**Small uncrewed sailing boat for ocean data**

**Who needs it**
- A firm that leases ocean weather stations to forecasters and research groups. Its boats are launched by hired crews, knocked about on quays, and sometimes lost.
- It wants months of data without a ship.

**What it does**
- A 1.2 m sailing boat that sails a set course, logs weather, sea temperature and pictures, and reports by satellite.
- It must also be able to turn in a calm.

**Targets**
- Volume: 100 a year.
- Ninety days at sea without a visit; 120 hours without sun at a mean load of 3 W.
- Payload: 2 kg of instruments.
- Two people lift it: 50 kg at most.
- Fits the van rack: 1.4 m long, 0.5 m wide with the sail fore and aft, 1.5 m high, all fitted.
- Sail trimmed in winds up to 20 m/s, and reset for any wind direction within 15 s.
- Sail holds against 20 N m and rudder against 10 N m, unpowered.
- Survives a 240 km/h wind square on the sail, and 3 g in any direction.
- Crews will hoist it by whatever they can reach, the sail included.
- Rights itself from any heel, and floats with the hull full of water.

**Environment and interfaces**
- Salt water, sun and weed; electronics to IP68.
- Carries the buyer's weather station, which slips over a 32 mm tube and is 120 mm across.
- Crew can stop all drives by hand from outside.
- One person changes batteries and electronics on the quay in 30 minutes with hand tools.

**Cost**
- Low for its class, since boats get lost.

**Maker**
- A small-craft builder with composites, plastics, metalworking and electronics shops, and outside suppliers for castings, mouldings, pressings, machining and surface treatments.

# The design

## What the sea asks for

Wind sets the structure. About 0.27 m² of sail fits the height and length limits. At 240 km/h (67 m/s) it takes ½ × 1.225 × 67² × 0.27 × 1.18 = about 870 N. I place it 320 mm above the sail's root, some 20 mm over its centre of area. The boat will lie flat long before that, but I size the sail's support as if it stood.

A snatched hoist gives 50 kg × 3 g = 1.5 kN upwards on the sail. The energy budget is 3 W, or 72 Wh a day, so nothing may draw power just to hold still.

## Choices that shape the boat

| Question | Options | Choice and reason |
|---|---|---|
| Sail | Soft sail with sheets; wing trimmed by a tail; wing turned at its root | Wing turned at its root. Sheets chafe and flog for ninety days; a tail needs an actuator and a cable across an endless joint. |
| Wing axis | Quarter chord; near mid-chord | Near mid-chord. Square to the storm, the force acts 17 mm from the axis: 15 N m. At quarter chord it would be about 95 N m, against a hold of 20. |
| Holding | Efficient gears and a brake; worm | Worm. It holds unpowered and needs no brake. |
| Shell | Glass laminate; formed sheet | Formed ASA. Laminate is stiffer, but every shell needs lay-up and cure. Foam backs the softer shell. |
| Ballast | Lead; cast iron | Iron. It is bulkier, but resists bruising and needs no lead handling. |
| Turning in a calm | Pod under the hull; tunnel | Tunnel through the bow, where nothing stands out to catch weed. |

## Carrying the wing

The upper bearing lies 383 mm below the wind force, so the shaft bends with 870 × 0.383 = 334 N m. At 35 mm diameter that is 79 MPa, and no groove lies there. At the cross bolt's hole the nominal stress is about 70 MPa before the hole's stress rise, so that is the place to watch.

A 6 mm plastic deck can't hold this moment alone. The bearing tube's head is clamped to the deck, and the drive's foot stands in a socket on the hull's floor, 214 mm lower. The foot pushes sideways with 324 N m / 0.214 m = 1.5 kN, or 3.5 MPa over 62 × 7 mm.

A hoist, or air warming in the shut hull, would bow the deck and draw the foot out. A bent 5 mm aluminium tie therefore runs from the tube's head to the fore bulkhead. Three 10 mm sleeves bear on the 6 mm bulkhead with 1,500 / (3 × 10 × 6) = 8 MPa.

## Turning wing and rudder

In 20 m/s the wing lifts up to ½ × 1.225 × 20² × 0.27 × 1.1 = 73 N, about 127 mm ahead of the axis: 9.3 N m. I rate the drive at 12 N m.

- The gear motor gives 1.5 N m at 200 rpm. A 40:1 worm at 31 % efficiency makes 18.6 N m at 5 rpm, a full turn in 12 s.
- The worm's lead angle is 4.8°, so friction above about 0.08 locks it.
- A breaking wave could overload the teeth, so the wheel sits in a friction clutch set to 22 N m: 2 linings × 0.13 × 3,700 N × 23.2 mm.
- The shaft runs in 6907 and 6906 bearings. A magnet in its end is read after the clutch, so a slip doesn't lose the angle.

The rudder uses the same motor, worm and case without the clutch. Its motor is limited to 4 A of the rated 5.5, which leaves about 18.6 × 4 / 5.5 = 13.5 N m against 10. Its stock lies within 2 mm of the blade's quarter chord, which keeps the water's torque small. It works 35° each way, and a pin in a slot stops it at 40°.

## Keel and buoyancy

The keel weighs about 15 kg, with its centre 0.32 m below its flange. At 3 g sideways that is 141 N m, or 103 MPa in the 8 mm fin's 128 mm head. Six M8 bolts pass the hull in steel sleeves and pull on bars let into two bulkheads, so the formed wall isn't clamped. O-rings seal in the reamed holes and on the flange, whatever the wall's thickness.

A moulded block at the stern and 21.5 litres of poured foam are meant to keep a flooded boat up.

## Turning in a calm

An 88 mm propeller in a 92 mm tunnel is rated at 15 N at 3,000 rpm. It acts 392 mm ahead of the keel: 5.9 N m. The motor is potted and runs flooded, so it has no shaft seal to wear.

## Pieces and processes at 100 a year

| Pieces | Material | Process and what it asks |
|---|---|---|
| Hull, wing skins | ASA | Thermoformed; open shapes, trimmed and drilled |
| Deck, hatch, frames, ribs | ASA sheet | Laser cut; flat, with the frames slotted together |
| Wing cores, stern block | Foam | Moulded; draft |
| Spar | Aluminium 6061-T6, 42 × 3.5 | Sawn tube, cross-drilled |
| Keel fin, flange | Stainless 316 | Laser cut, welded, passivated |
| Ballast halves | Cast iron | Cast, bolt seats machined, painted |
| Gear cases, covers | Aluminium 6061-T6 | Milled, anodised |
| Worms | 42CrMo4 | Turned, hardened, ground, polished |
| Wing shaft | Stainless 316 | Turned, milled, ground |
| Rudder blade, skeg, tunnel, propeller, boxes | PA12 | Powder printed; no tools for shapes that may change |
| Hatch ring | Aluminium 6061-T6 | Laser cut, drilled |
| Deck, hatch and deck box gaskets | EPDM sponge | Cut; squeezed from 5 to 3.2 mm |

Bought: motors, worm wheels, bearings, seals, batteries, panels, modem and connectors.

## Power and leads

Two sealed 205 Wh batteries give 410 / 3 = 137 hours. Five panels total 30 W, so 2.4 hours of full sun cover a day, before shading and losses. The wing shades them in turn, so each has its own charger input.

Nineteen leads end in plugs on the electronics case's lid, and only interchangeable ones share a kind. No cable enters the wing. The weather station's lead runs down inside the 32 mm mast. The sea probe's lead loops over the stern and is clipped under the rim.

## Assembly and service

1. Push the keel sleeves in, bond the frames, and pour the foam.
2. Bolt the keel on from below.
3. Build both drives on the bench and set the clutch. Fit the rudder's.
4. Dress the deck with the wing drive, lower it, and close 31 rim bolts.
5. Through the hatch, screw the tie home and fit batteries and electronics.
6. Close the hatch, test the hull's pressure, then fit mast and wing.

For service, turn the wing athwart and undo 20 hatch screws. The wing comes off with one bolt, which lies 2.5 mm off the axis so that it fits one way round only.

## Check against the brief

| Target | Verdict |
|---|---|
| 1.4 × 0.5 × 1.5 m | Met: about 1.27 m over the probe lead's loop, 0.44 m, 1.36 m |
| 50 kg | Design figure 40 kg, piece estimate nearer 45; to be weighed |
| 2 kg payload | Missed: weather station, camera and probe come to under 1 kg, and the electronics case fills the tray; room and trim for the rest to be tested. Before release the hull must get a second tray for it, whose place has to be worked out, since any foam it displaces eats into the thin margin when flooded |
| 120 hours without sun | Met by new, warm batteries, 137 h. Cold and age may take only 12 %, as 360 of 410 Wh are needed; that isn't shown, and capacity has to be tested cold and aged |
| Trim in 20 m/s, any wind direction in 15 s | Met: 12 N m against 9.3; a full turn takes 12 s |
| Hold 20 and 10 N m | To be tested: the clutch is set to 22, but 0.1 mm of wear would bring it to about 20, and the worms may creep under vibration. Softer springs or an interval for resetting the clutch must be settled before release |
| 240 km/h, 3 g, hoisting | Shaft and fin, at 79 and 103 MPa, stay under 316's yield of about 205. Missed by the keel bars: one side pulls 141 / 0.076 = 1.9 kN, which bends its 8 mm bar, taken as a beam resting on the two bulkheads, to about 320 MPa at the middle tapped hole. Before release the bars must grow to about 12 mm, which gives some 140 MPa. Still to be worked out: the peak at the cross bolt's hole. Then to be tested |
| Righting, turning in a calm | To be tested |
| Afloat when flooded | To be tested; the margin is thin |
| Ninety days in salt water, sun and weed | To be tested; weed may hang on the almost upright keel and rudder, whose rake has to be worked out |
| Electronics to IP68 | To be tested: the electronics case, its plugs, the lid's sockets and the gear motors are bought to IP68 for 1 m of water, at a higher price, since IP67 covers only half an hour and would rely on the hull to stay dry. A flooded hull awash and level, even on its side, puts at most its breadth of 0.44 m over them. Should it hang by its bow, the rudder's motor would lie 1.2 − 0.2 = 1.0 m deep, with nothing to spare, and the camera's box 1.13 m, so how it floats when flooded must be tested too. The motors, the camera's printed box, and the case, whose lid is drilled for 19 sockets, must be tested under water with the plugs on, for as long as a flooded boat may wait. The buyer must state the weather station's own rating |
| Weather station | Met: 32 mm mast, and its 120 mm clears the turning wing by at least 395 mm |
| Stop by hand | Met: a magnetic key on deck cuts all three drives |
| 30-minute change | To be timed |
| 100 a year, low cost | Processes suit the volume; not costed |

The model doesn't yet include the second tray or the thicker keel bars.

Weak spots still open:

- Once the clutch slips in a storm, the wing swings broadside rather than feathering; how the controller brings it back has to be worked out.
- With worm friction at 0.24 the drive gives 14.4 N m, short of the 15 I want as a peak; unless friction measures lower, it needs a stronger gear motor.
- Flooded, the boat displaces an estimated 47 litres, only just above its weight with payload; it needs more foam or less weight.
- The weather station stands lower than the wing's top, so wind from ahead reaches it disturbed; the buyer must say whether the mast has to grow.
- Iron bolted to stainless steel rusts wherever its paint chips; two zinc anodes slow this, and their life must be worked out.

design.py (build123d, millimetres) builds the pieces and their assembly, and ends with product, the parts list, where each made piece names the folder of its shop programs. Its other words: bodies: what moves as one, the first standing still; joins: how the copies of a body hold; joints: a tree, each at 0 in the pose drawn; couples: gears, screws, belts and cables; cables: drawn only; order: each copy with the way it comes from, and how far; show: about six seconds of the product at work; in_place: wound, tied or threaded where it sits; yearly: how many are made in a year; spec: the ratings, loads, sizes and flows of such a product; drives: what moves each axis; tools: tool points with their payload; balances: it walks, flies, swims or balances. Part 1 of 4:

FILE: design.py
"""Ocean sailing robot, 1.2 m: rigid wing, rudder and bow thruster. x runs from the stern to the bow, y to port, z up from the ballast."""

import functools
import math

from build123d import *


BOND = 0.1  # glue line
KEY_PLAY, JOURNAL, SEAT_PRESS, SEAT_BOND = 0.03, 0.01, 0.02, 0.03  # keyway in a hub; journal m5; pressed seat N7; seat for retaining compound
PITCH = {3: 0.5, 4: 0.7, 5: 0.8, 6: 1.0, 8: 1.25}
CLEAR = {3: 3.4, 4: 4.5, 5: 5.5, 6: 6.6, 8: 9, 10: 10.2}
FLOOR = (Align.CENTER, Align.CENTER, Align.MIN)
CEILING = (Align.CENTER, Align.CENTER, Align.MAX)

RIM_Z, HULL_DEPTH, HULL_WALL, FLANGE, RIM_R = 690, 232, 3.8, 29, 8
LINES = [  # inside: x and half breadth at the rim, the same at the flat bottom, fullness of floor and side, flare
    (29, 0, 480, 0, 0.40, 0.34, 6),
    (31, 50, 481, 9, 0.40, 0.34, 6),
    (46, 104, 485, 20, 0.43, 0.37, 6),
    (88, 143, 496, 35, 0.50, 0.43, 6),
    (172, 170, 520, 52, 0.60, 0.56, 5),
    (320, 187, 560, 68, 0.76, 0.72, 4),
    (500, 191, 620, 76, 0.85, 0.80, 3),
    (680, 181, 705, 74, 0.85, 0.82, 3),
    (840, 150, 805, 63, 0.82, 0.80, 3),
    (980, 101, 912, 46, 0.78, 0.78, 3),
    (1090, 51, 1000, 29, 0.78, 0.78, 3),
    (1146, 22, 1050, 15, 0.78, 0.78, 3),
    (1166, 10, 1070, 7, 0.78, 0.78, 3),
    (1171, 0, 1076, 0, 0.78, 0.78, 3),
]
BOTTOM = -HULL_DEPTH - HULL_WALL
RIM_BOLTS, BOLT_LINE, STERN_BOLT_Y = 31, 19, 24

# Deck and what stands on it
DECK_T = 6
GASKET_T, GASKET_GAP = 5, 3.2  # closed-cell EPDM sponge, squeezed by a third
SPACER_D, SPACER_HOLE = {4: 7, 5: 8}, {4: 7.4, 5: 8.2}  # steel sleeves carry a bolt's force past plastic and gasket, and set the squeeze
SPACER_HEAD = {4: (12, 1), 5: (15, 1.5)}  # where a bolt leads into the hull, its sleeve has a head, which is bedded and seats a bonded seal
GASKET_GRIP = 5  # the sponge is stretched over a sleeve or standoff of 7, and seals round it
SEAL_T, SEAL_GAP = 1.5, 1.2  # solid rubber, squeezed by a fifth
DECK_Z = RIM_Z + GASKET_GAP + DECK_T
HATCH_X, HATCH, HATCH_LAP, HATCH_R = 492, (300, 230), 20, 30
HATCH_RING_T, CLINCH_D, CLINCH_DEPTH = 4.8, 7.1, 10
HATCH_PLAY_HOLE = 8  # deck and hatch grow 0.35 more than the ring at its end standoffs in 35 K
PANEL_T, PANEL_LEAD_D, LEAD_HOLE = 3, 4, 8
PANELS = {"aft": (176, 0, 140, 250), "side": (492, 150, 390, 56), "hatch": (HATCH_X, 0, 256, 186), "fore": (905, 0, 200, 170)}  # x, y, length, width
PANEL_LEADS = {"aft": (225, 105), "port": (452, 140), "starboard": (468, -140), "fore": (840, 60)}
HATCH_LEAD = (-36, 20)
BOX_X, BOX, BOX_WALL, KEY_AT, KEY_CAP = 279, (48, 72, 36), 3, (8, 10), (20, 13)
PROBE_LEAD, PROBE_LEAD_Z, KEY_THREAD = (4, -12), 21, (7, 15)
BOX_SCREWS, BOX_ROOM, BOX_LAND = [(x, y) for x in (-17, 17) for y in (-29, 29)], 46, 6  # the room's width, and the least width of its seat on the gasket
ANTENNA_X, VENT = 321, (672, 84)
NAVIGATION_X, NAVIGATION = 1042, (46, 14)  # under bare deck, ahead of the panels and far from heavy currents
CLEAT_X, CLEAT, CLEAT_PITCH, ROPE_D, ROPE_AT = 1106, (62, 24, 20), 30, 8, (-22, 10)
FERRULE = (12, 8)  # diameter and length of the line's end stop
CLEAT_SCREWS = [(5 - CLEAT_PITCH / 2, 0), (5 + CLEAT_PITCH / 2, 0)]

# Frames
FRAME_T, TRAY_T, TRAY_W, SPINE_TOP, SPINE_LAP, SPINE_NOSE = 6, 4, 190, -150, -190, (720, -214)
AFT_FRAME_X, MID_FRAME_X, FORE_FRAME_X = 308, 530, 698
WINDOW_W, AFT_SILL, LOOM_NOTCH = 240, -72, (80, 50, -40)  # the notch's y, width and floor
LIMBER_D, LIMBER_Y, SPINE_LIMBERS, POUR_HOLE = 14, (15, 62), (465, 600), (146, -70, 16)  # the pour hole's y, z and diameter
SHELF_TOP, SHELF_OUT, STRAP_W, STRAP_T = -204, 109, 25, 1.5
BATTERY, BATTERY_Y, BATTERY_GLAND = (151, 98, 95), 56, (58, 14, 14)  # the gland's x, diameter and height
BATTERY_X = (MID_FRAME_X + FRAME_T + FORE_FRAME_X) / 2
LEAK_AT = (500, -230)  # x and z on the spine, where the bilge water gathers
FOAM_TOP, TROUGH_Z, FOAM_INSIDE, FOAM_DRAFT, FOAM_SHUT_OFF = -10, -36, 114, 1.5, 3  # the leads lie in a trough that runs from mast to bow
STERN_WELLS = [(20, 200, -70, 50, TROUGH_Z), (190, 320, -122, 114, TROUGH_Z), (103, 320, -44, 66, AFT_SILL), (150, 320, -12, 12, BOTTOM), (168, 196, 0, 125, -58)]  # x and y, from and to, and the floor; the last leads a key to the rudder worm's set screw
FOAM_WELLS = [(300, 720, -150, 150, TROUGH_Z), (690, 1090, -85, 100, TROUGH_Z), (690, 824, -70, 58, BOTTOM), (810, 1002, -66, -12, BOTTOM)]

# Keel
FIN_T, FIN_HEAD, FIN_FOOT, FIN_TAB, WELD = 8, (564, 692), (660, 745), 120, 4
KEEL_X, KEEL_FLANGE, KEEL_Y, KEEL_PITCH = sum(FIN_HEAD) / 2, (150, 104, 6), 38, 54
KEEL_BOLTS = [(KEEL_X + k * KEEL_PITCH, y) for y in (KEEL_Y, -KEEL_Y) for k in (-1, 0, 1)]
KEEL_GAP, KEEL_PAD, KEEL_BAR = 2.6, (32, 8), (182, 20, 8)  # the gap leaves room for any wall up to the sheet's own 6
KEEL_Z, KEEL_BAR_Z = BOTTOM - KEEL_GAP - KEEL_FLANGE[2], BOND + KEEL_PAD[1] - HULL_DEPTH
KEEL_HOLE, KEEL_LEAD_IN, KEEL_SLEEVE_BORE, KEEL_SLEEVE_L = 18, 0.5, 8.5, KEEL_BAR_Z - BOTTOM + KEEL_GAP
KEEL_SLEEVE_D, KEEL_RING_Z = KEEL_HOLE - 0.1, KEEL_GAP + HULL_WALL - 2  # the ring lies 2 under the hull's inside, which the tool forms true
KEEL_RING, KEEL_GROOVE = (14.5, 2), (14.8, 2.6)  # an O-ring seals in the reamed hole, squeezed by a fifth; its groove's root and width
KEEL_END_RING, KEEL_STEP = (14, 1.5), (14.2, 1.15)  # another seals on the keel's flange, squeezed by 23 %; its step's diameter and depth
FAIRING_ROOT, FAIRING_TIP = (795, 520, 28), (780, 605, 22)  # leading edge, trailing edge, thickness
FAIRING_FOOT = 75
BULB_NOSE, BULB_L, BULB_R, BULB_SEAT = 880, 390, 39, 18
BULB = [(0, 6), (20, 19), (60, 31), (160, BULB_R), (250, 35), (320, 24), (BULB_L, 5)]  # aft of the nose, radius
BULB_BOLTS, BULB_RECESS = (100, 240), 22
ANODE_AFT, ANODE_D, ANODE_T = 414, 40, 7

# Wing, with heights from its root
WING_X, WING_GAP, SKIN_T, NOSE_R, TAIL_R, RIB_T = 760, 44, 1.7, 8, 5, 6
WING = [(0, -197, 250, 56), (180, -210, 257, 55), (385, -218, 247, 50), (620, -165, 160, 34)]  # z, trailing edge, leading edge, thickness
KNUCKLE, SPAN, SEAM = WING[2][0], WING[3][0], 0.17  # the seam's glue line
SPAR_D, SPAR_WALL, SPAR_FROM, SPAR_TO, SPAR_SEAT = 42, 3.5, -22, 395, 60
HUB_D, HUB_W, HUB_Z, SKIRT_D, SKIRT_BORE, SKIRT_Z = 80, 62, 16, 60, 55, -31
CROSS_BOLT_Z, CROSS_HOLE, ROOT_PLATE, ROOT_BLOCK = 13, 8.2, (34, 20, 3), (70, 24)
CROSS_BOLT_X = 2.5  # off the axis, so that the wing bolts on one way round only
CORES = {"fore": (25, 225, 34, KNUCKLE - 8), "aft": (-172, -25, 34, KNUCKLE - 8), "top": (-145, 135, SPAR_TO + 4, SPAN - 9)}  # x and z, from and to

# Worm drive of wing and rudder, with heights from the face that takes the tube
MODULE, TEETH, WORM_D, PRESSURE, BACKLASH = 1.5, 40, 18, 20, 0.15
LEAD = math.pi * MODULE
WHEEL_D, WHEEL_W, THROAT_R = 64, 14, WORM_D / 2 - MODULE
WORM_Y, WORM_Z = (MODULE * TEETH + WORM_D) / 2, 24
WHEEL_Z = WORM_Z - WHEEL_W / 2
CASE_L, CASE_Y, CASE_H, CASE_R, CASE_FLOOR, POCKET_D, PILOT_D, PILOT_H, TUBE_PCD = 86, (-40, 64), 48, 5, 6, 74, 52, 4, 62
PILOT_SEAT, CASE_LIP, CAP_T = PILOT_H + 0.2, 43, 4
TUBE_SCREWS = [(x * TUBE_PCD / 8 ** 0.5, y * TUBE_PCD / 8 ** 0.5) for x in (-1, 1) for y in (-1, 1)]
COVER_T, COVER_PILOT, COVER_BOSS, COVER_TOP, COVER_SCREWS = 5, 2, 62, 70, [(-34, -31), (34, -31), (-22, 58), (22, 58)]
NUT_POCKET, COVER_WALL, LEDGE_D = 34, (57.7, 58.8), 26  # an unbroken wall lies between magnet and encoder
WORM_BEARING, TIP_BEARING, WORM_FAR, WORM_NEAR, PUSH_HOLE = (15, 28, 7), (12, 28, 8), -38, 35.8, 20  # 6902 and 6001
THREAD_L, GROOVE_FLOOR, SET_SCREW_Z, WORM_BORE_DEPTH, ACCESS = 30, 1.1, 32, 18, 5  # the set screw is reached through a tapped hole of the case
PLATE_T, PLATE_PITCH = 5, 36
PLATE_SCREWS = [(x * PLATE_PITCH / 2, y * PLATE_PITCH / 2) for x in (-1, 1) for y in (-1, 1)]
MOTOR_D = 42  # gearbox diameter
MOTOR_MOTOR = 41.8  # motor diameter
MOTOR_GEAR = 41.5  # gearbox length
MOTOR_CAN = 67  # motor length behind it
MOTOR_CAP = 10  # sealed cap over the terminals
MOTOR_SHAFT = 8  # shaft diameter
MOTOR_FLAT = 7  # shaft thickness at the flat
MOTOR_CUT = 16  # length of the flat
MOTOR_E = 22  # shaft length from the front face
MOTOR_BOSS = 25  # centring boss diameter
MOTOR_BH = 2.5  # centring boss height
MOTOR_PCD = 32  # bolt circle
MOTOR_N = 4  # tapped holes
MOTOR_MS = 4  # thread of the holes
MOTOR_DEEP = 8  # depth of the holes
MOTOR_SINK = 2.24 * MOTOR_MS + 0.2  # countersink of ISO 10642
MOTOR_SCREWS = [(x * MOTOR_PCD / 8 ** 0.5, y * MOTOR_PCD / 8 ** 0.5) for x in (-1, 1) for y in (-1, 1)]
MAGNET, MAGNET_Z = (8, 5), 57
ENCODER_D, ENCODER_Z, BOARD_T, ENCODER_LEAD = 30, 60.6, 1.6, (4.2, 64.4)  # the lead hole's diameter and height

# Wing post, with heights from the gear case. Its head is clamped to the deck and tied to the fore bulkhead, and its foot stands in a socket on the hull's floor.
# A storm's 334 N m gives 79 MPa in the shaft
SHAFT_D, SHAFT_END, UPPER_BEARING, LOWER_BEARING = 35, 20, (35, 55, 10), (30, 47, 9)  # 6907 and 6906
TUBE_H, TUBE_D, TUBE_HEAD, TUBE_WAIST, TUBE_BORE, RING_RELIEF = 145, 72, 86, 50, 40, 48
TIE_T, TIE_R, TIE_W, TIE_DROP, TIE_HOLE, TIE_PLAY = 5, 6.5, 100, 42, UPPER_BEARING[1] + 0.4, 1  # a lift of 1.5 kN gives 75 MPa in the tie and 8 under its sleeves in the bulkhead
TIE_BACK, TIE_SCREWS = FORE_FRAME_X + FRAME_T + TIE_PLAY - WING_X, [(k * 30, -30) for k in (-1, 0, 1)]  # the screws' y, and their z from the tube's head
TIE_FRONT, TIE_CORNERS = 46, (40, 6)  # its reach ahead of the axis; the radii of its fore and lower corners
TIE_SLEEVE, TIE_NUT = (6.4, 10, FRAME_T + TIE_PLAY), (6.4, 0.9, 8.7, 2)  # bore, outside, length; the clinch nut's shank and body
WING_CASE_Z, POST_DECK = GASKET_GAP - TIE_T - TUBE_H, TUBE_H + TIE_T + DECK_T
COLLAR_PILOT, FLOAT = 3, 0.5  # the upper outer ring floats by this each way
UPPER_BEARING_Z = TUBE_H - COLLAR_PILOT - FLOAT - UPPER_BEARING[2]
SHAFT_TOP, SHAFT_STEP, NUT_THREAD = POST_DECK + WING_GAP + SPAR_SEAT, 0.3 - PILOT_H, (-MAGNET_Z, -42)
SHAFT_HOLE_Z = POST_DECK + WING_GAP + CROSS_BOLT_Z
WING_KEY, WING_KEY_Z = (6, 28, 3.5, 12.8), 21.5  # DIN 6885: width, length, depth in the shaft, reach of the hub's keyway
CLUTCH_D, SLEEVE_D, LINING_T, PRESSURE_T = 58, 32, 1.5, 3.5
SPRINGS, SPRING_T, SPRING_H, CLUTCH_NUT = 3, 2.25, 2.75, (32, 9.6)  # stacked in series
PRESSURE_Z = WHEEL_Z + WHEEL_W + LINING_T
WING_SEAL, COLLAR_T, COLLAR_BOSS, COLLAR_BORE, COLLAR_H, COLLAR_PCD, SPIGOT_D = (SHAFT_D, 45, 7), 6, 52, 39, 18, 72, 60
COLLAR_SEAL_T, COLLAR_GAP, POST_HOLE = 3, 2.4, SPIGOT_D + 0.3
COLLAR_SCREWS = [(COLLAR_PCD / 2 * math.cos(k * math.pi / 3), COLLAR_PCD / 2 * math.sin(k * math.pi / 3)) for k in range(6)]
BED_D, BED_NECK, BED_BASE, BED_TOP = 96, 76, 4, WING_CASE_Z - COVER_TOP + 10

# Rudder, with heights from its gear case
RUDDER_X, RUDDER_CASE_Z, STOCK_D, STOCK_END = 150, -70, 15, -236
RUDDER_SEAL, BUSH, RUDDER_TUBE_D, RUDDER_TUBE_END, RUDDER_FLANGE = (STOCK_D, 26, 7), (STOCK_D, 17, 17, 23), 26, -123, 11
UPPER_BUSH, SEAL_FLOOR, RUDDER_HOLE = -13, PILOT_H - 14.5, RUDDER_TUBE_D + 0.3
RUDDER_KEY, RUDDER_KEY_Z, RUDDER_HUB_D = (5, 20, 3, 9.8), 18, 34
CLIP = (12, 23, 1.3)  # DIN 6799: groove, outside, thickness
RUDDER_RANGE, RUDDER_STOP, STOP_R, STOP_PIN, STOP_PIN_L, STOP_SLOT = 35, 40, 23, 6, 35, 7
STOP_SWING = RUDDER_STOP - math.degrees((STOP_SLOT - STOP_PIN) / 2 / STOP_R)
BLADE_TOP, BLADE_SPAN, BLADE_ROOT, BLADE_TIP = RUDDER_TUBE_END - 1.3, 210, (32, -93, 26), (20, -65, 15)
BLADE_PINS = (BLADE_TOP - 60, BLADE_TOP - 95)
SKEG_ROOT, SKEG_TIP, PROBE_AT, PROBE = (120, -62, 44), (34, -88, 35), (-14, -21, -104), (8, 50)
SOCKET_FOOT, PROBE_PLUG_X = 90, 84
PLUG_SEAT, PLUG_WEB = (11.3, 22), 6  # the skeg holds the probe's half of the plug: the seat's bore and depth, and the web that carries it

# Rubber-lined P-clip of the probe's lead, under the starboard stern bolt
P_CLIP_D, P_CLIP_W, P_CLIP_T, P_CLIP_LINER, P_CLIP_BEND, P_CLIP_HOLE = 5, 12, 0.8, 1.5, 1.5, 5.3  # lead; the band's width and thickness; rubber; upper leg's bend; screw hole
P_CLIP_HX, P_CLIP_END, P_CLIP_LEGS = 11.5, 17.5, 1.8  # from the lead's axis to the screw and to the legs' end; height over both legs
P_CLIP_RUN, P_CLIP_ARC, P_CLIP_WIDE, P_CLIP_LIP = 3.6, 272, 14.4, 0.8  # the rubber's straight run, its angle round the loop, its width, and its lips over the band
P_CLIP_Z = P_CLIP_D / 2 + P_CLIP_LINER + P_CLIP_T
P_CLIP_TURN, P_CLIP_CORNERS = -45, (15, -25)  # turned so that the lead has room to bend down behind the hull; the lead's corners before and after it

# Thruster, in a tunnel through the bow
THRUSTER_X, THRUSTER_Z, TUNNEL_BORE, TUNNEL_WALL, SADDLE_D, SPIDER_Y, SPIDER_T = 1020, -178, 92, 4, 128, -22, 4
TURRET, TURRET_Y, TURRET_LEAN = (34, 24, 58), -38, 45  # the lead's penetrator stands in it: outside, recess, and its ceiling from the axis
OUTRUNNER_D, OUTRUNNER_H = 46.4, 25
OUTRUNNER_SCREWS, PROP_SCREWS = [(12.5, 0), (0, 12.5), (-12.5, 0), (0, -12.5)], [(6, 0), (0, 6), (-6, 0), (0, -6)]
OUTRUNNER_Z = SPIDER_Y + SPIDER_T
PROP_D, PROP_PITCH, PROP_H, PROP_HUB, PROP_WEB, BLADES = 88, 54, 18, 52, 4.2, 3
BLADE_SECTIONS = [(0, 1), (18, 1.7), (36, 2), (54, 1.7), (72, 1)]  # angle, thickness at the tip

# Sensor mast, with heights from the deck
MAST_X, MAST_D, MAST_WALL, MAST_TOP = 48, 32, 3, 385
MAST_FOOT, MAST_FOOT_T, MAST_FOOT_H, MAST_BOLT_Z = (-47, 50, 68), 10, 52, 42  # from, to, width
MAST_BOLTS, CAMERA_LEAD_X, BACKING_T, MAST_HOLE = [(38, -STERN_BOLT_Y), (38, STERN_BOLT_Y)], 38, 6, 5.2
MAST_PADS, SPLICE_Z, SPLICE_L, LAMP_LEAD_HOLE = (14, 50), 100, 44, 10
INLINE_PLUG, HEAD_LEAD_D, LAMP_LEAD_D = (6.5, 50), 3, 2.5  # a mated pair of M5, IEC 61076-2-105
HEAD_PLUG_Z, LAMP_PLUG_AT = 290, (50, 4)  # the head's plug is drawn out at the mast's top; the lamps' lie inside the bracket, so far aft of the mast and aside
CLAMP_Z, CLAMP = 198, (20, 56, 78)
CLAMP_SCREWS = [(y, z) for y in (-22, 22) for z in (-28, 28)]
CAMERA_BOX, CAMERA_BACK, CAMERA_LID, CAMERA_GLAND, WINDOW = (62, 85, 66), 10, 19, 47, (30, 2)
LID_BEAD = (12, 2, 0.8)  # from the lid's rim, width, height
LID_SCREWS = [(x, y) for x in (-25.5, 25.5) for y in (-37, 37)]
BRACKET, BRACKET_T, LAMP_AFT, LAMP_HOLE = (68, 84, 34), 2, 19, 12.5  # width, height, depth
HEAD_Z, HEAD_BOLT_Z, HEAD_GAP = 332, 40, (160, 200)

# Electronics
ENCLOSURE_X, ENCLOSURE, ENCLOSURE_LID, ENCLOSURE_WALL, ENCLOSURE_FLANGES, BUFFER_H = 452, (170, 150, 74), 14, 3, 182, 15
ENCLOSURE_Z, LID_TOP = SPINE_TOP + TRAY_T + BUFFER_H, ENCLOSURE[2] + ENCLOSURE_LID
BUFFERS, LID_POSTS = [(x, y) for x in (-60, 60) for y in (-83, 83)], [(x, y) for x in (-78, 78) for y in (-68, 68)]
BOARD, BOARD_SCREWS = (150, 96), [(x, y) for x in (-70, 70) for y in (-43, 43)]
MODULES_Z, MODULE_PLATE_T, STANDOFF, STANDOFF_STUD = 8, 3, 25, 8
BOARD_Z = MODULES_Z + MODULE_PLATE_T + STANDOFF
CHARGER, MODEM, THRUSTER_DRIVER = (0, 24, 120, 44, 16), (-40, -24, 45, 45, 16), (42, -33, 36, 26, 12)  # x, y, length, width, height
MODULE_LEADS = {"charger": 9.5, "modem": -53, "thruster pulse": 26, "thruster power": 46}  # x at which each comes up round the board's edge
M12 = {"nose": 12, "stud": 16, "pitch": 1.5, "hole": 16.2, "long": 15, "flats": 20, "seat": 4, "body": 15, "arm": 21.5, "reach": 30, "lead": 6}  # IEC 61076-2-101 and -111
M8 = {"nose": 8, "stud": 10, "pitch": 0.75, "hole": 10.2, "long": 12, "flats": 13, "seat": 3, "body": 11, "arm": 15.5, "reach": 24, "lead": 5}  # IEC 61076-2-104 and -114
SMA = {"stud": 6.35, "pitch": 25.4 / 36, "hole": 6.5, "long": 12, "flats": 8, "flange": 9.5, "nut": 1.8, "seat": 4.5, "top": 9, "body": 7, "arm": 15.5, "reach": 18, "lead": 3}  # IEC 61169-15, 1/4-36 UNS
CONNECTORS = {  # no plug fits another kind's socket; only the two batteries and the five panels, which may change places, are of one kind
    "Battery": (M12, "M12, T-coded, 12 A"), "Wing motor": (M12, "M12, L-coded, 16 A"), "Rudder motor": (M12, "M12, K-coded, 12 A"), "Thruster": (M12, "M12, S-coded, 12 A"),
    "Mast": (M12, "M12, A-coded, eight ways, 2 A"), "Panel": (M8, "M8, A-coded, three ways, pins in the panel, 4 A"), "Leak sensor": (M8, "M8, A-coded, three ways, pins on the cable, 4 A"),
    "Sea probe": (M8, "M8, A-coded, four ways, 4 A"), "Camera": (M8, "M8, D-coded, four ways, 4 A"), "Key": (M8, "M8, P-coded, four ways, 3 A"), "Navigation": (M8, "M8, B-coded, five ways, 3 A"),
    "Rudder encoder": (M8, "M8, A-coded, six ways, 1.5 A"), "Wing encoder": (M8, "M8, A-coded, eight ways, 1.5 A"), "Antenna": (SMA, "SMA, 50 ohm")}
SOCKET_ROW, SOCKET_PITCH, AFT_ROW, FORE_ROW, ROW_PITCH = 59, 19, -56, 58, 28
SOCKETS = {  # in the lid, under the hatch: kind, x, y, and the heading of its plug's lead
    "port battery": ("Battery", FORE_ROW, ROW_PITCH, 0), "starboard battery": ("Battery", FORE_ROW, 0, 0), "wing motor": ("Wing motor", FORE_ROW, -ROW_PITCH, 0),
    "rudder motor": ("Rudder motor", AFT_ROW, ROW_PITCH, 180), "thruster": ("Thruster", FORE_ROW, -SOCKET_ROW, -90), "mast": ("Mast", AFT_ROW, -ROW_PITCH, 180),
    **{lead: ("Panel" if "panel" in lead else lead.capitalize(), k * SOCKET_PITCH, SOCKET_ROW, -90 if lead == "hatch panel" else 90)
       for k, lead in enumerate(("rudder encoder", "aft panel", "hatch panel", "port panel", "fore panel", "wing encoder", "navigation"), -3)},
    **{lead: ("Panel" if "panel" in lead else lead.capitalize(), k * SOCKET_PITCH - 3, -SOCKET_ROW, -90)
       for k, lead in enumerate(("antenna", "key", "sea probe", "camera", "starboard panel", "leak sensor"), -3)},
}
LID_LIFT = 150  # every wire from the lid has this much slack, so that the lid can lie beside the box


# Outlines and features that several pieces share

def half_section(points):
    """The outline of a turned piece through (diameter, z); a third number chamfers that corner."""
    out = []
    for before, here, after in zip(points[-1:] + points[:-1], points, points[1:] + points[:1]):
        corner = Vector(here[0] / 2, here[1])
        if len(here) == 2:
            out.append(corner)
        else:
            out += [corner + (Vector(p[0] / 2, p[1]) - corner).normalized() * here[2] for p in (before, after)]
    return [(p.X, p.Y) for p in out]


def turned(points):
    with BuildSketch(Plane.XZ) as sketch:
        with BuildLine():
            Polyline(*half_section(points), close=True)
        make_face()
    return sketch.sketch


def tapped(d, depth):
    """A blind thread going down from z = 0, with the tap drill's run-out and point."""
    core, deep = d - PITCH[d], depth + 3 * PITCH[d]
    with BuildPart() as hole:
        revolve(turned([(0, 0), (d, 0), (d, -depth), (core, -depth), (core, -deep), (0, -deep - 0.3 * core)]), Axis.Z)
    return hole.part


def keyway(key, reach):
    """The seat of a round-ended key on the +x side of a shaft, about z = 0."""
    with BuildPart() as seat:
        with BuildSketch(Plane.YZ.offset(reach - key[2])):
            SlotOverall(key[1], key[0], rotation=90)
        extrude(amount=key[0])
    return seat.part


def foil(front, back, thick, z):
    """A symmetric four-digit section with a blunt tail."""
    stations = [(1 - math.cos(k * math.pi / 10)) / 2 for k in range(11)]
    side = [(front + (back - front) * s, 5 * thick * (0.2969 * s ** 0.5 - 0.126 * s - 0.3516 * s ** 2 + 0.2843 * s ** 3 - 0.1036 * s ** 4) + s) for s in stations]
    with BuildSketch(Plane.XY.offset(z)) as sketch:
        with BuildLine():
            curve = Spline(side[:0:-1] + [(x, -y) for x, y in side])
            Line(curve @ 1, curve @ 0)
        make_face()
    return sketch.sketch


# Hull and deck

@functools.cache
def hull_guides():
    """Four closed curves that steer the hull's ribs: bottom, floor, side and rim."""
    net = []
    for (x, y, flat_x, flat_y, floor, side, flare), way in [(row, -1) for row in LINES] + [(row, 1) for row in LINES[-2:0:-1]]:
        rim, flat, out = Vector(x, way * y, -RIM_R), Vector(flat_x, way * flat_y, -HULL_DEPTH), Vector(x - flat_x, way * (y - flat_y), 0)
        net.append([flat, flat + out * floor, rim - (out.normalized() * math.tan(math.radians(flare)) + Vector(0, 0, 1)) * (HULL_DEPTH - RIM_R) * side, rim])
    knots = [0]
    for a, b in zip(net, net[1:] + net[:1]):
        knots.append(knots[-1] + (a[3] - b[3]).length ** 0.5)
    curves = [Edge.make_spline(list(points), periodic=True, parameters=knots).geom_adaptor() for points in zip(*net)]
    return curves, [a + (b - a) * k / 2 for a, b in zip(knots, knots[1:]) for k in range(2)] + knots[-1:]


def hull_point(around, up, out):
    """A point that lies by out beyond the hull's inside; up runs from 0 at the bottom to 1 at the rim."""
    def inside(u, t):
        a, b, c, d = (Vector(curve.Value(u)) for curve in hull_guides()[0])
        return a * (1 - t) ** 3 + b * 3 * t * (1 - t) ** 2 + c * 3 * t * t * (1 - t) + d * t ** 3
    normal = (inside(around + 0.01, up) - inside(around - 0.01, up)).cross(inside(around, up + 0.001) - inside(around, up - 0.001)).normalized()
    normal = Vector(normal.X, normal.Y, 0).normalized() if up == 1 else Vector(0, 0, -1) if up == 0 else normal
    return inside(around, up) + normal * out


def hull_line(up, out):
    knots = hull_guides()[1]
    return Wire([Edge.make_spline([hull_point(u, up, out) for u in knots[:-1]], periodic=True, parameters=knots)])


@functools.cache
def hull_body(out):
    return Solid.make_loft([hull_line(k / 10, out) for k in range(11)])


def rim_line(out, z=0):
    return hull_line(1, out).moved(Location((0, 0, RIM_R + z)))


def plan(out):
    return Face(rim_line(out))


def rim_round(out):
    """The quarter round from the side into the flange."""
    turns = [math.radians(a) for a in (0, 20, 40, 60, 80)]
    return Solid.make_loft([rim_line(RIM_R - (RIM_R - out) * math.cos(a), (RIM_R - out) * math.sin(a) / math.sin(turns[-1]) - RIM_R) for a in turns])


@functools.cache
def rim_bolts():
    """Evenly spaced round the rim, one at the bow's tip; the first and the last also hold the mast foot."""
    line = rim_line(BOLT_LINE)
    start = STERN_BOLT_Y / line.length
    return [(round(p.X, 1), round(p.Y, 1)) for p in (line @ (start + (1 - 2 * start) * k / (RIM_BOLTS - 1)) for k in range(RIM_BOLTS))]


def hatch_screws():
    """Twenty screws on the middle of the hatch's lap."""
    a, b, corner = HATCH[0] / 2 - HATCH_LAP / 2, HATCH[1] / 2 - HATCH_LAP / 2, 6
    return [(k * 45, y) for y in (-b, b) for k in (-2, -1, 0, 1, 2)] + [(x, k * 50) for x in (-a, a) for k in (-1, 0, 1)] + [(i * (a - corner), j * (b - corner)) for i in (-1, 1) for j in (-1, 1)]


def shifted(spots, x, y=0):
    return [(a + x, b + y) for a, b in spots]


@functools.cache
def hull_plug():
    """The room inside the hull and above its flange."""
    with BuildPart() as plug:
        add(hull_body(0))
        add(rim_round(0))
        with Locations((600, 0)):
            Box(1290, 530, 20, align=FLOOR)
    return plug.part


def athwart(d):
    """A round body across the bow, on the thruster's axis."""
    return Solid.make_cylinder(d / 2, 400, Plane((THRUSTER_X, -200, THRUSTER_Z), z_dir=(0, 1, 0)))


def tunnel_outside(play=0):
    """The thruster's tube with a saddle at each end, before the hull trims it."""
    with BuildPart() as body:
        add(athwart(SADDLE_D + 2 * play))
        add(hull_body(-BOND - TUNNEL_WALL - play), mode=Mode.SUBTRACT)
        add(athwart(TUNNEL_BORE + 2 * TUNNEL_WALL + 2 * play))
    return body.part


def make_hull():
    with BuildPart() as hull:
        add(hull_body(HULL_WALL))
        add(rim_round(HULL_WALL))
        extrude(plan(FLANGE), amount=HULL_WALL, dir=(0, 0, -1))
        add(hull_plug(), mode=Mode.SUBTRACT)
        with BuildSketch(Plane.XY.offset(1)):
            with Locations(*rim_bolts()):
                Circle(SPACER_HOLE[5] / 2)
            with Locations(*KEEL_BOLTS):
                Circle(KEEL_HOLE / 2)  # reamed
            with Locations((RUDDER_X, 0)):
                Circle(RUDDER_HOLE / 2)
        extrude(amount=BOTTOM - 2, mode=Mode.SUBTRACT)
        with Locations(*[(x, y, -HULL_DEPTH - KEEL_LEAD_IN) for x, y in KEEL_BOLTS]):
            Cone(KEEL_HOLE / 2, KEEL_HOLE / 2 + 2 * KEEL_LEAD_IN, 2 * KEEL_LEAD_IN, align=FLOOR, mode=Mode.SUBTRACT)  # lead-in for the O-ring
        add(athwart(TUNNEL_BORE), mode=Mode.SUBTRACT)
    return hull.part


def make_deck():
    with BuildPart() as deck:
        with BuildSketch():
            add(plan(FLANGE))
            with Locations(*rim_bolts(), *shifted(MAST_BOLTS, MAST_X)):
                Circle(SPACER_HOLE[5] / 2, mode=Mode.SUBTRACT)
            with Locations(*shifted(COLLAR_SCREWS, WING_X), *shifted(CLEAT_SCREWS, CLEAT_X)):
                Circle(CLEAR[5] / 2, mode=Mode.SUBTRACT)
            with Locations(*shifted(hatch_screws(), HATCH_X)):
                Circle(HATCH_PLAY_HOLE / 2, mode=Mode.SUBTRACT)
            with Locations(*shifted(BOX_SCREWS, BOX_X)):
                Circle(SPACER_HOLE[4] / 2, mode=Mode.SUBTRACT)
            with Locations((MAST_X, 0), (MAST_X + CAMERA_LEAD_X, 0), (ANTENNA_X, 0), VENT, *shifted([KEY_AT, PROBE_LEAD], BOX_X)):
                Circle(CLEAR[10] / 2, mode=Mode.SUBTRACT)
            with Locations(*PANEL_LEADS.values()):
                Circle(LEAD_HOLE / 2, mode=Mode.SUBTRACT)  # potted lead holes
            with Locations((WING_X, 0)):
                Circle(POST_HOLE / 2, mode=Mode.SUBTRACT)
            with Locations((HATCH_X, 0)):
                RectangleRounded(HATCH[0] - 2 * HATCH_LAP, HATCH[1] - 2 * HATCH_LAP, HATCH_R - HATCH_LAP, mode=Mode.SUBTRACT)
        extrude(amount=DECK_T)
    return deck.part


def make_deck_gasket():
    with BuildPart() as gasket:
        with BuildSketch():
            add(plan(FLANGE))
            add(plan(RIM_R + 1), mode=Mode.SUBTRACT)
            with Locations(*rim_bolts()):
                Circle(SPACER_HOLE[5] / 2, mode=Mode.SUBTRACT)
        extrude(amount=GASKET_T)
    return gasket.part


def hatch_lap(hole):
    with BuildSketch() as sketch:
        RectangleRounded(*HATCH, HATCH_R)
        RectangleRounded(HATCH[0] - 2 * HATCH_LAP, HATCH[1] - 2 * HATCH_LAP, HATCH_R - HATCH_LAP, mode=Mode.SUBTRACT)
        with Locations(*hatch_screws()):
            Circle(hole / 2, mode=Mode.SUBTRACT)
    return sketch.sketch


def make_hatch():
    with BuildPart() as hatch:
        with BuildSketch():
            RectangleRounded(*HATCH, HATCH_R)
            with Locations(*hatch_screws()):
                Circle(HATCH_PLAY_HOLE / 2, mode=Mode.SUBTRACT)
            with Locations(HATCH_LEAD):
                Circle(LEAD_HOLE / 2, mode=Mode.SUBTRACT)
        extrude(amount=DECK_T)
    return hatch.part


def make_hatch_gasket():
    with BuildPart() as gasket:
        extrude(hatch_lap(GASKET_GRIP), amount=GASKET_T)
    return gasket.part


def make_hatch_ring():  # blind standoffs are clinched into it, so that no thread leads inside
    with BuildPart() as ring:
        extrude(hatch_lap(CLINCH_D), amount=HATCH_RING_T)
    return ring.part


def deck_box_mouth():
    with BuildSketch() as sketch:
        RectangleRounded(BOX[0] - 2 * BOX_LAND, BOX_ROOM, 3)
    return sketch.sketch


def make_deck_box():
    with BuildPart() as box:
        with BuildSketch():
            RectangleRounded(BOX[0], BOX[1], 6)
        extrude(amount=BOX[2])
        fillet(box.edges().group_by(Axis.Z)[-1], 2)
        with BuildSketch(Plane.XY.offset(BOX_WALL)):
            RectangleRounded(BOX[0] - 2 * BOX_WALL, BOX_ROOM, 3)
        extrude(amount=BOX[2] - 2 * BOX_WALL, mode=Mode.SUBTRACT)
        extrude(deck_box_mouth(), amount=BOX_WALL, mode=Mode.SUBTRACT)  # leaves a foot inside, for the gasket
        with Locations(*BOX_SCREWS):
            Cylinder(2.5, 10, align=FLOOR, mode=Mode.SUBTRACT)  # inserts
        with Locations(Plane.YZ.offset(-BOX[0] / 2)):
            with Locations((PROBE_LEAD[1], PROBE_LEAD_Z)):
                Cylinder(CLEAR[10] / 2, 10, mode=Mode.SUBTRACT)  # probe cable
        with Locations((*KEY_AT, BOX[2])):
            Cylinder(CLEAR[10] / 2, 10, mode=Mode.SUBTRACT)  # key switch
    return box.part


def make_deck_box_gasket():
    with BuildPart() as gasket:
        with BuildSketch():
            RectangleRounded(BOX[0], BOX[1], 6)
            add(deck_box_mouth(), mode=Mode.SUBTRACT)
            with Locations(*BOX_SCREWS):
                Circle(GASKET_GRIP / 2, mode=Mode.SUBTRACT)
        extrude(amount=GASKET_T)
    return gasket.part


def make_bow_cleat():
    with BuildPart() as cleat:
        with BuildSketch():
            SlotOverall(CLEAT[0], CLEAT[1])
        extrude(amount=CLEAT[2])
        fillet(cleat.edges().group_by(Axis.Z)[-1], 6)
        with Locations(Plane.XZ):
            with Locations(ROPE_AT):
                Cylinder(ROPE_D / 2 + 0.5, 2 * CLEAT[1], mode=Mode.SUBTRACT)
        with Locations(Location((ROPE_AT[0], 0, ROPE_AT[1]), (-90, 0, 0))):
            Cylinder(FERRULE[0] / 2 + BOND, CLEAT[1], align=FLOOR, mode=Mode.SUBTRACT)  # the line's end stop is potted here
        with Locations(*CLEAT_SCREWS):
            Cylinder(3, 11, align=FLOOR, mode=Mode.SUBTRACT)  # inserts
    return cleat.part


# Frames, shelves and buoyancy

def hull_slice(plane, gap=BOND):
    """The hull's inside where that plane cuts it, less the glue line, laid flat."""
    return plane.to_local_coords(hull_body(-gap).intersect(Face.make_rect(3000, 3000, plane)).faces()[0])


def bulkhead(x, sill=None, notch=SPINE_TOP, keel=True, gap=BOND):
    """A frame across the hull that straddles the spine up to notch and props the deck; sill: the foot of its window; keel: the keel's bars and the poured foam pass through it."""
    outline = hull_slice(Plane.YZ.offset(x), gap)
    box = outline.bounding_box()
    with BuildPart() as frame:
        with BuildSketch():
            add(outline)
            with Locations((0, GASKET_GAP - 0.2)):
                Rectangle(box.size.X - 12, 2 * RIM_R, align=(Align.CENTER, Align.MAX))
            with Locations((0, notch + BOND)):
                Rectangle(FRAME_T + 2 * BOND, 200, align=(Align.CENTER, Align.MAX), mode=Mode.SUBTRACT)
            with Locations(*[(side * y, box.min.Y + LIMBER_D / 4) for side in (1, -1) for y in (LIMBER_Y if keel else LIMBER_Y[:1])]):
                Circle(LIMBER_D / 2, mode=Mode.SUBTRACT)
            if keel:
                with Locations(*[(side * POUR_HOLE[0], POUR_HOLE[1]) for side in (1, -1)]):
                    Circle(POUR_HOLE[2] / 2, mode=Mode.SUBTRACT)
                with Locations(*[(side * KEEL_Y, KEEL_BAR_Z + KEEL_BAR[2] / 2) for side in (1, -1)]):
                    Rectangle(KEEL_BAR[1] + 2 * BOND, KEEL_BAR[2] + 2 * BOND, mode=Mode.SUBTRACT)
            if sill:
                with Locations((0, sill)):
                    RectangleRounded(WINDOW_W, HULL_DEPTH, 25, align=(Align.CENTER, Align.MIN), mode=Mode.SUBTRACT)
            else:
                with Locations(*[(side * LOOM_NOTCH[0], LOOM_NOTCH[2]) for side in (1, -1)]):
                    RectangleRounded(LOOM_NOTCH[1], HULL_DEPTH, 8, align=(Align.CENTER, Align.MIN), mode=Mode.SUBTRACT)
                with Locations((0, -100)):
                    SlotOverall(150, 56, mode=Mode.SUBTRACT)
        extrude(amount=FRAME_T)
    return frame.part


def make_aft_bulkhead():
    return bulkhead(AFT_FRAME_X, AFT_SILL, keel=False)


def make_mid_bulkhead():  # the batteries come out through its window
    return bulkhead(MID_FRAME_X, SPINE_TOP, SPINE_LAP, gap=BOND + 0.16)


def make_fore_bulkhead():  # it holds the wing post down
    with BuildPart() as frame:
        add(bulkhead(FORE_FRAME_X + FRAME_T))
        with Locations(*shifted(TIE_SCREWS, 0, WING_CASE_Z + TUBE_H)):
            Cylinder(TIE_SLEEVE[1] / 2 + BOND, 3 * FRAME_T, mode=Mode.SUBTRACT)
    return frame.part


def make_spine():  # its nose places the wing's socket
    fore = FORE_FRAME_X + FRAME_T
    with BuildPart() as spine:
        with BuildSketch():
            with BuildLine():
                Polyline((AFT_FRAME_X, -300), (AFT_FRAME_X, SPINE_TOP), (fore, SPINE_TOP), (fore, SPINE_NOSE[1]), SPINE_NOSE, (SPINE_NOSE[0], -300), close=True)
            make_face()
            add(hull_slice(Plane.XZ.offset(FRAME_T / 2)), mode=Mode.INTERSECT)
            with Locations((MID_FRAME_X + FRAME_T / 2, SPINE_LAP)):
                Rectangle(FRAME_T + 2 * BOND, HULL_DEPTH, align=(Align.CENTER, Align.MIN), mode=Mode.SUBTRACT)
            with Locations(*[(x, LIMBER_D / 4 - HULL_DEPTH) for x in SPINE_LIMBERS]):
                Circle(LIMBER_D / 2, mode=Mode.SUBTRACT)
        extrude(amount=FRAME_T)
    return spine.part


BAY = FORE_FRAME_X - MID_FRAME_X - FRAME_T - 2 * BOND


def make_battery_shelf():
    inner = FRAME_T / 2 + BOND
    with BuildPart() as shelf:
        with BuildSketch():
            with Locations((0, inner)):
                Rectangle(BAY, SHELF_OUT - inner, align=(Align.CENTER, Align.MIN))
            with Locations(*[(0, BATTERY_Y + side * (BATTERY[1] / 2 + 5)) for side in (1, -1)]):
                RectangleRounded(STRAP_W + 7, 10, 2, mode=Mode.SUBTRACT)  # strap
            with Locations((-48, BATTERY_Y), (48, BATTERY_Y)):
                SlotOverall(64, 30, rotation=90, mode=Mode.SUBTRACT)
        extrude(amount=FRAME_T)
    return shelf.part


def make_electronics_tray():  # it lies on the spine and on the mid bulkhead's sill
    aft, fore = AFT_FRAME_X + FRAME_T + BOND - ENCLOSURE_X, MID_FRAME_X + FRAME_T - ENCLOSURE_X
    with BuildPart() as tray:
        with BuildSketch():
            with Locations(((aft + fore) / 2, 0)):
                RectangleRounded(fore - aft, TRAY_W, 5)
                with GridLocations(0, 80, 1, 2):
                    SlotOverall(150, 40, mode=Mode.SUBTRACT)
            with Locations(*BUFFERS):
                Circle(CLEAR[4] / 2, mode=Mode.SUBTRACT)
        extrude(amount=TRAY_T)
    return tray.part


def well(aft, fore, right, left, floor):
    return Solid.make_box(fore - aft, left - right, -floor, Plane((aft, right, floor)))


def stern_bay():
    """The hull's inside behind the aft bulkhead, with a lean on its front, where the mould's halves shut."""
    with BuildPart() as bay:
        add(hull_body(-BOND))
        split(bisect_by=Plane.XY.offset(FOAM_TOP), keep=Keep.BOTTOM)
        split(bisect_by=Plane((AFT_FRAME_X - BOND, 0, FOAM_TOP), z_dir=Vector(1, 0, 0).rotate(Axis.Y, FOAM_SHUT_OFF)), keep=Keep.BOTTOM)
    return bay.part


def make_stern_foam():  # a dense moulded block, which backs the shell round the rudder
    with BuildPart() as foam:
        add(stern_bay())
        for aft, fore, right, left, floor in STERN_WELLS:
            with BuildSketch(Plane.XY.offset(floor)):
                with Locations(((aft + fore) / 2, (right + left) / 2)):
                    RectangleRounded(fore - aft, left - right, 3)
            extrude(amount=-floor, taper=-FOAM_DRAFT, mode=Mode.SUBTRACT)
        with BuildSketch(Plane.XY.offset(BOTTOM)):
            with Locations((RUDDER_X, 0)):
                Circle(SOCKET_FOOT / 2 - 4)
        extrude(amount=AFT_SILL - BOTTOM + 1, taper=-FOAM_DRAFT, mode=Mode.SUBTRACT)
    return foam.part


def make_buoyancy_foam():  # poured round waxed cores, it backs the shell, and with the stern's block it keeps a flooded boat afloat
    with BuildPart() as foam:
        add(hull_body(-BOND))
        split(bisect_by=Plane.XY.offset(FOAM_TOP), keep=Keep.BOTTOM)
        split(bisect_by=Plane.YZ.offset(AFT_FRAME_X + FRAME_T + BOND))
        with BuildSketch(*[Plane.YZ.offset(x + FRAME_T / 2) for x in (MID_FRAME_X, FORE_FRAME_X)]):
            Rectangle(500, 500)
            with Locations(*[(side * POUR_HOLE[0], POUR_HOLE[1]) for side in (1, -1)]):
                Circle(POUR_HOLE[2] / 2 - BOND, mode=Mode.SUBTRACT)
        extrude(amount=FRAME_T / 2 + BOND, both=True, mode=Mode.SUBTRACT)
        for core in [(AFT_FRAME_X, FORE_FRAME_X + 1, -FOAM_INSIDE, FOAM_INSIDE, BOTTOM), *FOAM_WELLS]:
            add(well(*core), mode=Mode.SUBTRACT)
        add(tunnel_outside(BOND), mode=Mode.SUBTRACT)
    return foam.part


# Keel

def bulb_side(way=1):
    """The ballast's outline from nose to tail, on one side of its axis."""
    return Edge.make_spline([(-x, way * r) for x, r in BULB])


def fin_blade():
    """The plate between flange and ballast, in x and z."""
    top = RIM_Z + KEEL_Z
    with BuildSketch() as sketch:
        with BuildLine():
            Polyline((FIN_HEAD[0], top), (FIN_FOOT[0], BULB_R + 20), (FIN_FOOT[1], BULB_R + 20), (FIN_HEAD[1], top), close=True)
        make_face()
    return sketch.sketch


def bulb_outline():
    upper, lower = bulb_side(), bulb_side(-1)
    return Face(Wire([upper, Edge.make_line(upper @ 1, lower @ 1), lower, Edge.make_line(lower @ 0, upper @ 0)])).moved(Location((BULB_NOSE, BULB_R)))


def make_keel_fin():
    with BuildPart() as fin:
        with BuildSketch():
            add(fin_blade())
            add(bulb_outline())
            with Locations((BULB_NOSE - ANODE_AFT + 20, BULB_R)):
                SlotCenterToCenter(40, ANODE_D)
            with Locations((KEEL_X, RIM_Z + KEEL_Z)):
                Rectangle(FIN_TAB, KEEL_FLANGE[2] / 2, align=(Align.CENTER, Align.MIN))
            with Locations(*[(BULB_NOSE - x, BULB_R) for x in BULB_BOLTS]):
                Circle(CLEAR[8] / 2, mode=Mode.SUBTRACT)
            with Locations((BULB_NOSE - ANODE_AFT, BULB_R)):
                Circle(CLEAR[6] / 2, mode=Mode.SUBTRACT)
        extrude(amount=FIN_T)
    return fin.part


def make_keel_flange():  # a fillet weld runs round the fin; the slot over its tab is welded full and dressed flush
    with BuildPart() as flange:
        with BuildSketch():
            RectangleRounded(*KEEL_FLANGE[:2], 20)
            Rectangle(FIN_TAB + 0.4, FIN_T + 0.4, mode=Mode.SUBTRACT)
            with Locations(*shifted(KEEL_BOLTS, -KEEL_X)):
                Circle(CLEAR[8] / 2, mode=Mode.SUBTRACT)
        extrude(amount=KEEL_FLANGE[2])
    return flange.part


def keel_strip(length, width, thick, hole):
    with BuildPart() as strip:
        with BuildSketch():
            Rectangle(length, width)
            with Locations((KEEL_X - BATTERY_X, 0)):
                with GridLocations(KEEL_PITCH, 0, 3, 1):
                    Circle(hole / 2, mode=Mode.SUBTRACT)
        extrude(amount=thick)
    return strip.part


def make_keel_pad():
    return keel_strip(BAY, *KEEL_PAD, KEEL_HOLE + 2 * BOND)


def make_keel_bar():  # tapped M8; its ends lead the keel's moment into two bulkheads
    return keel_strip(*KEEL_BAR, 8)


KEEL_GROOVE_Z = (KEEL_RING_Z - KEEL_GROOVE[1] / 2, KEEL_RING_Z + KEEL_GROOVE[1] / 2)
KEEL_SLEEVE = [(KEEL_SLEEVE_BORE, 0), (KEEL_STEP[0], 0), KEEL_STEP, (KEEL_SLEEVE_D, KEEL_STEP[1], 0.2), (KEEL_SLEEVE_D, KEEL_GROOVE_Z[0]), *[(KEEL_GROOVE[0], z) for z in KEEL_GROOVE_Z],
               (KEEL_SLEEVE_D, KEEL_GROOVE_Z[1]), (KEEL_SLEEVE_D, KEEL_SLEEVE_L, 0.5), (KEEL_SLEEVE_BORE, KEEL_SLEEVE_L)]


def make_keel_sleeve():  # it is clamped between flange and bar; neither of its seals depends on the thickness of the formed wall
    with BuildPart() as sleeve:
        revolve(turned(KEEL_SLEEVE), Axis.Z)
    return sleeve.part

@functools.cache
def make_port_fairing():
    with BuildPart() as fairing:
        loft([foil(*FAIRING_TIP, FAIRING_FOOT), foil(*FAIRING_ROOT, RIM_Z + BOTTOM - KEEL_GAP)])
        split(bisect_by=Plane.XZ.offset(-BOND / 2), keep=Keep.BOTTOM)
        with BuildSketch(Plane.XZ):
            add(fin_blade())
            offset(amount=1.5, kind=Kind.INTERSECTION)
        extrude(amount=-FIN_T / 2 - BOND, mode=Mode.SUBTRACT)
        with BuildSketch(Plane.XZ):
            add(bulb_outline().moved(Location((0, 2))))
        extrude(amount=30, both=True, mode=Mode.SUBTRACT)
        with Locations((KEEL_X, 0, RIM_Z + KEEL_Z - BOND)):
            Box(KEEL_FLANGE[0] + 1, *[KEEL_FLANGE[1]] * 2, align=FLOOR, mode=Mode.SUBTRACT)
        with BuildSketch(Plane.XY.offset(RIM_Z + KEEL_Z)):
            with Locations((KEEL_X, 0)):
                Rectangle(FIN_HEAD[1] - FIN_HEAD[0] + 2 * WELD + 4, FIN_T + 2 * WELD + 2)
        extrude(amount=-WELD - 2, taper=45, mode=Mode.SUBTRACT)  # room for the weld
    return fairing.part


def make_starboard_fairing():
    with BuildPart() as fairing:
        add(mirror(make_port_fairing(), Plane.XZ, mode=Mode.PRIVATE))
    return fairing.part


def ballast_casting():
    with BuildPart() as casting:
        with BuildSketch():
            with BuildLine():
                add(bulb_side())
                Polyline(bulb_side() @ 1, (-BULB_L, 0), (0, 0), bulb_side() @ 0)
            make_face()
        revolve(axis=Axis.X, revolution_arc=180)
    return casting.part


def make_ballast_half():
    with BuildPart() as half:
        add(ballast_casting())
        with Locations(*[(-x, 0, BULB_SEAT) for x in BULB_BOLTS]):
            Cylinder(BULB_RECESS / 2, BULB_R, align=FLOOR, mode=Mode.SUBTRACT)
            Cylinder(CLEAR[8] / 2, 2 * BULB_R, mode=Mode.SUBTRACT)
    return half.part


# Wing

def wing_row(z):
    """Trailing edge, leading edge and thickness: curved up to the knuckle, straight from there to the tip."""
    rows = WING[:3] if z <= KNUCKLE else WING[2:]
    weights = [math.prod((z - other[0]) / (row[0] - other[0]) for other in rows if other is not row) for row in rows]
    return [sum(w * row[k] for w, row in zip(weights, rows)) for k in (1, 2, 3)]


def wing_side(z, inset, thick=None):
    """Three arcs from the trailing to the leading edge on the port side, by inset inside the skin."""
    aft, fore, full = wing_row(z)
    half, tail, nose = (thick or full) / 2, aft + TAIL_R, fore - NOSE_R
    low, high = 200, 1e5
    for _ in range(50):  # the radius of the arc that touches tail and nose
        radius = (low + high) / 2
        reach = [math.sqrt((radius - r) ** 2 - (radius - half) ** 2) for r in (TAIL_R, NOSE_R)]
        low, high = (radius, high) if sum(reach) < nose - tail else (low, radius)
    centre = Vector(tail + reach[0], half - radius, z)
    a, b = (centre + (Vector(x, 0, z) - centre).normalized() * (radius - inset) for x in (tail, nose))
    slant = math.sqrt(0.5)
    return [Edge.make_three_point_arc((aft + inset, 0, z), (tail - (TAIL_R - inset) * slant, (TAIL_R - inset) * slant, z), a),
            Edge.make_three_point_arc(a, (centre.X, half - inset, z), b),
            Edge.make_three_point_arc(b, (nose + (NOSE_R - inset) * slant, (NOSE_R - inset) * slant, z), (fore - inset, 0, z))]


def wing_section(z, inset):
    side = wing_side(z, inset)
    return Wire(side + [edge.mirror(Plane.XZ) for edge in side[::-1]])


def wing_body(inset, heights):
    return Solid.make_loft([wing_section(z, inset) for z in heights])


def skin_section(z):
    outer, inner = wing_side(z, 0), wing_side(z, SKIN_T)
    return Face(Wire(outer + [Edge.make_line(outer[2] @ 1, inner[2] @ 1)] + inner[::-1] + [Edge.make_line(inner[0] @ 0, outer[0] @ 0)]))


@functools.cache
def make_port_skin():
    with BuildPart() as skin:
        loft([skin_section(z) for z in (0, KNUCKLE / 2, KNUCKLE)])
        loft([skin_section(z) for z in (KNUCKLE, SPAN)])
        split(bisect_by=Plane.XZ.offset(-SEAM / 2), keep=Keep.BOTTOM)
        with Locations(Plane.XZ):
            with Locations((CROSS_BOLT_X, CROSS_BOLT_Z)):
                Cylinder(CLEAR[8] / 2, HUB_W, mode=Mode.SUBTRACT)
    return skin.part


def make_starboard_skin():
    with BuildPart() as skin:
        add(mirror(make_port_skin(), Plane.XZ, mode=Mode.PRIVATE))
    return skin.part


def rib(z, spar=True, lightened=False):
    """A flat rib to the wing's section at that height."""
    with BuildPart() as plate:
        with BuildSketch():
            add(Face(wing_section(z, SKIN_T + BOND).moved(Location((0, 0, -z)))))
            if spar:
                Circle(SPAR_D / 2 + 0.15, mode=Mode.SUBTRACT)
            if lightened:
                with Locations((-75, 0), (85, 0)):
                    SlotOverall(90, 16, mode=Mode.SUBTRACT)
        extrude(amount=RIB_T)
    return plate.part


def make_root_rib():
    return rib(0)


def make_knuckle_rib():
    return rib(KNUCKLE, lightened=True)


def make_tip_rib():
    return rib(SPAN, spar=False)


def wing_core(aft, fore, low, high):
    """A block of foam between the skins, drafted from the wing's middle plane."""
    with BuildPart() as core:
        with BuildSketch(Plane.XZ):
            with Locations(((aft + fore) / 2, (low + high) / 2)):
                RectangleRounded(fore - aft, high - low, 8)
        extrude(amount=30, both=True, taper=3)
        add(wing_body(SKIN_T + BOND, (0, KNUCKLE / 2, KNUCKLE) if low < KNUCKLE else (KNUCKLE, SPAN)), mode=Mode.INTERSECT)
    return core.part


def make_fore_core():
    return wing_core(*CORES["fore"])


def make_aft_core():
    return wing_core(*CORES["aft"])


def make_top_core():
    return wing_core(*CORES["top"])


def cross_hole(d, z, x=0):
    return Solid.make_cylinder(d / 2, 200, Plane((x, -100, z), z_dir=(0, 1, 0)))


def make_spar():
    with BuildPart() as spar:
        with BuildSketch(Plane.XY.offset(SPAR_FROM)):
            Circle(SPAR_D / 2)
            Circle(SPAR_D / 2 - SPAR_WALL, mode=Mode.SUBTRACT)
        extrude(amount=SPAR_TO - SPAR_FROM)
        add(cross_hole(CROSS_HOLE, CROSS_BOLT_Z, CROSS_BOLT_X), mode=Mode.SUBTRACT)
    return spar.part


def make_spar_plug():  # one closes the spar's top; the other rests on the shaft, which brings the bolt's holes in line
    with BuildPart() as plug:
        Cylinder(SPAR_D / 2 - SPAR_WALL - BOND, RIB_T, align=FLOOR)
    return plug.part


def make_root_block():  # packs the skins out where the cross bolt passes
    with BuildPart() as block:
        with Locations((0, 0, RIB_T)):
            Box(ROOT_BLOCK[0], HUB_W, ROOT_BLOCK[1], align=FLOOR)
        add(wing_body(SKIN_T + BOND, (0, KNUCKLE / 2, KNUCKLE)), mode=Mode.INTERSECT)
        Cylinder(SPAR_D / 2 + 0.15, 100, mode=Mode.SUBTRACT)
        add(cross_hole(CLEAR[8], CROSS_BOLT_Z, CROSS_BOLT_X), mode=Mode.SUBTRACT)
    return block.part


def make_wing_hub():
    with BuildPart() as hub:
        with BuildSketch(Plane.XZ):
            with Locations((0, HUB_Z)):
                Circle(HUB_D / 2)
        extrude(amount=HUB_W / 2, both=True)
        chamfer(hub.edges().filter_by(GeomType.CIRCLE), 1)
        revolve(turned([(0, SKIRT_Z), (SKIRT_D, SKIRT_Z, 1), (SKIRT_D, 0), (0, 0)]), Axis.Z)  # splash skirt
        extrude(Face(wing_section(0, -0.45)).moved(Location((0, 0, -0.15))), amount=HUB_D, dir=(0, 0, 1), mode=Mode.SUBTRACT)
        revolve(turned([(0, SKIRT_Z), (SKIRT_BORE, SKIRT_Z), (SKIRT_BORE, SPAR_FROM), (SPAR_D + 0.3, SPAR_FROM), (SPAR_D + 0.3, 0), (0, 0)]), Axis.Z, mode=Mode.SUBTRACT)
        add(cross_hole(CLEAR[8], CROSS_BOLT_Z, CROSS_BOLT_X), mode=Mode.SUBTRACT)
    return hub.part


def make_root_plate():
    with BuildPart() as plate:
        with BuildSketch():
            RectangleRounded(ROOT_PLATE[0], ROOT_PLATE[1], 3)
            Circle(CLEAR[8] / 2, mode=Mode.SUBTRACT)
        extrude(amount=ROOT_PLATE[2])
    return plate.part


# Wing post

SEAL_LAND, SHAFT_SHOULDER = POST_DECK + WING_GAP + SPAR_FROM - 1, LOWER_BEARING[2] - PILOT_H
UPPER_JOURNAL, LOWER_JOURNAL, RELIEF_D, SOCKET_D = SHAFT_D + 2 * JOURNAL, LOWER_BEARING[0] + JOURNAL, SHAFT_D - 0.4, SPAR_D - 2 * SPAR_WALL - 0.3
JOURNAL_Z = (UPPER_BEARING_Z - 2, TUBE_H)  # no shoulder notches the shaft here, where it bends most
WING_SHAFT = [(0, -MAGNET_Z), (SHAFT_END, -MAGNET_Z, 1), (SHAFT_END, SHAFT_STEP), (LOWER_JOURNAL, SHAFT_STEP, 0.5), (LOWER_JOURNAL, SHAFT_SHOULDER), (RELIEF_D, SHAFT_SHOULDER, 0.3),
              (RELIEF_D, JOURNAL_Z[0] - 3), (UPPER_JOURNAL, JOURNAL_Z[0]), (UPPER_JOURNAL, JOURNAL_Z[1]), (SHAFT_D, JOURNAL_Z[1] + 1), (SHAFT_D, SEAL_LAND - 1), (SOCKET_D, SEAL_LAND),
              (SOCKET_D, SHAFT_TOP - 4), (SOCKET_D - 3, SHAFT_TOP), (0, SHAFT_TOP)]
UPPER_SEAT, LOWER_SEAT, WORM_SEAT = UPPER_BEARING[1] + SEAT_BOND, LOWER_BEARING[1] + SEAT_BOND, WORM_BEARING[1] + SEAT_BOND
TUBE_NECK = [(TUBE_D, 20), (TUBE_WAIST, 36), (TUBE_WAIST, TUBE_H - 65), (TUBE_HEAD, TUBE_H - 20)]
BEARING_TUBE = [(LOWER_SEAT, -PILOT_H, 0.5), (PILOT_D - 0.03, -PILOT_H, 0.5), (PILOT_D - 0.03, 0), (TUBE_D, 0, 0.5), *TUBE_NECK, (TUBE_HEAD, TUBE_H, 0.5), (UPPER_SEAT, TUBE_H, 0.5),
                (UPPER_SEAT, UPPER_BEARING_Z - FLOAT), (RING_RELIEF, UPPER_BEARING_Z - FLOAT), (RING_RELIEF, UPPER_BEARING_Z - 3), (TUBE_BORE, UPPER_BEARING_Z - 3),
                (TUBE_BORE, SHAFT_SHOULDER), (LOWER_SEAT, SHAFT_SHOULDER)]
COLLAR_SEAT = -COLLAR_GAP - DECK_T  # the spigot clamps the tie onto the tube, so that the screws don't crush the deck
COLLAR_SPIGOT, COLLAR_FLOOR = COLLAR_SEAT - TIE_T - COLLAR_PILOT, COLLAR_H - 2 * WING_SEAL[2] - 0.5
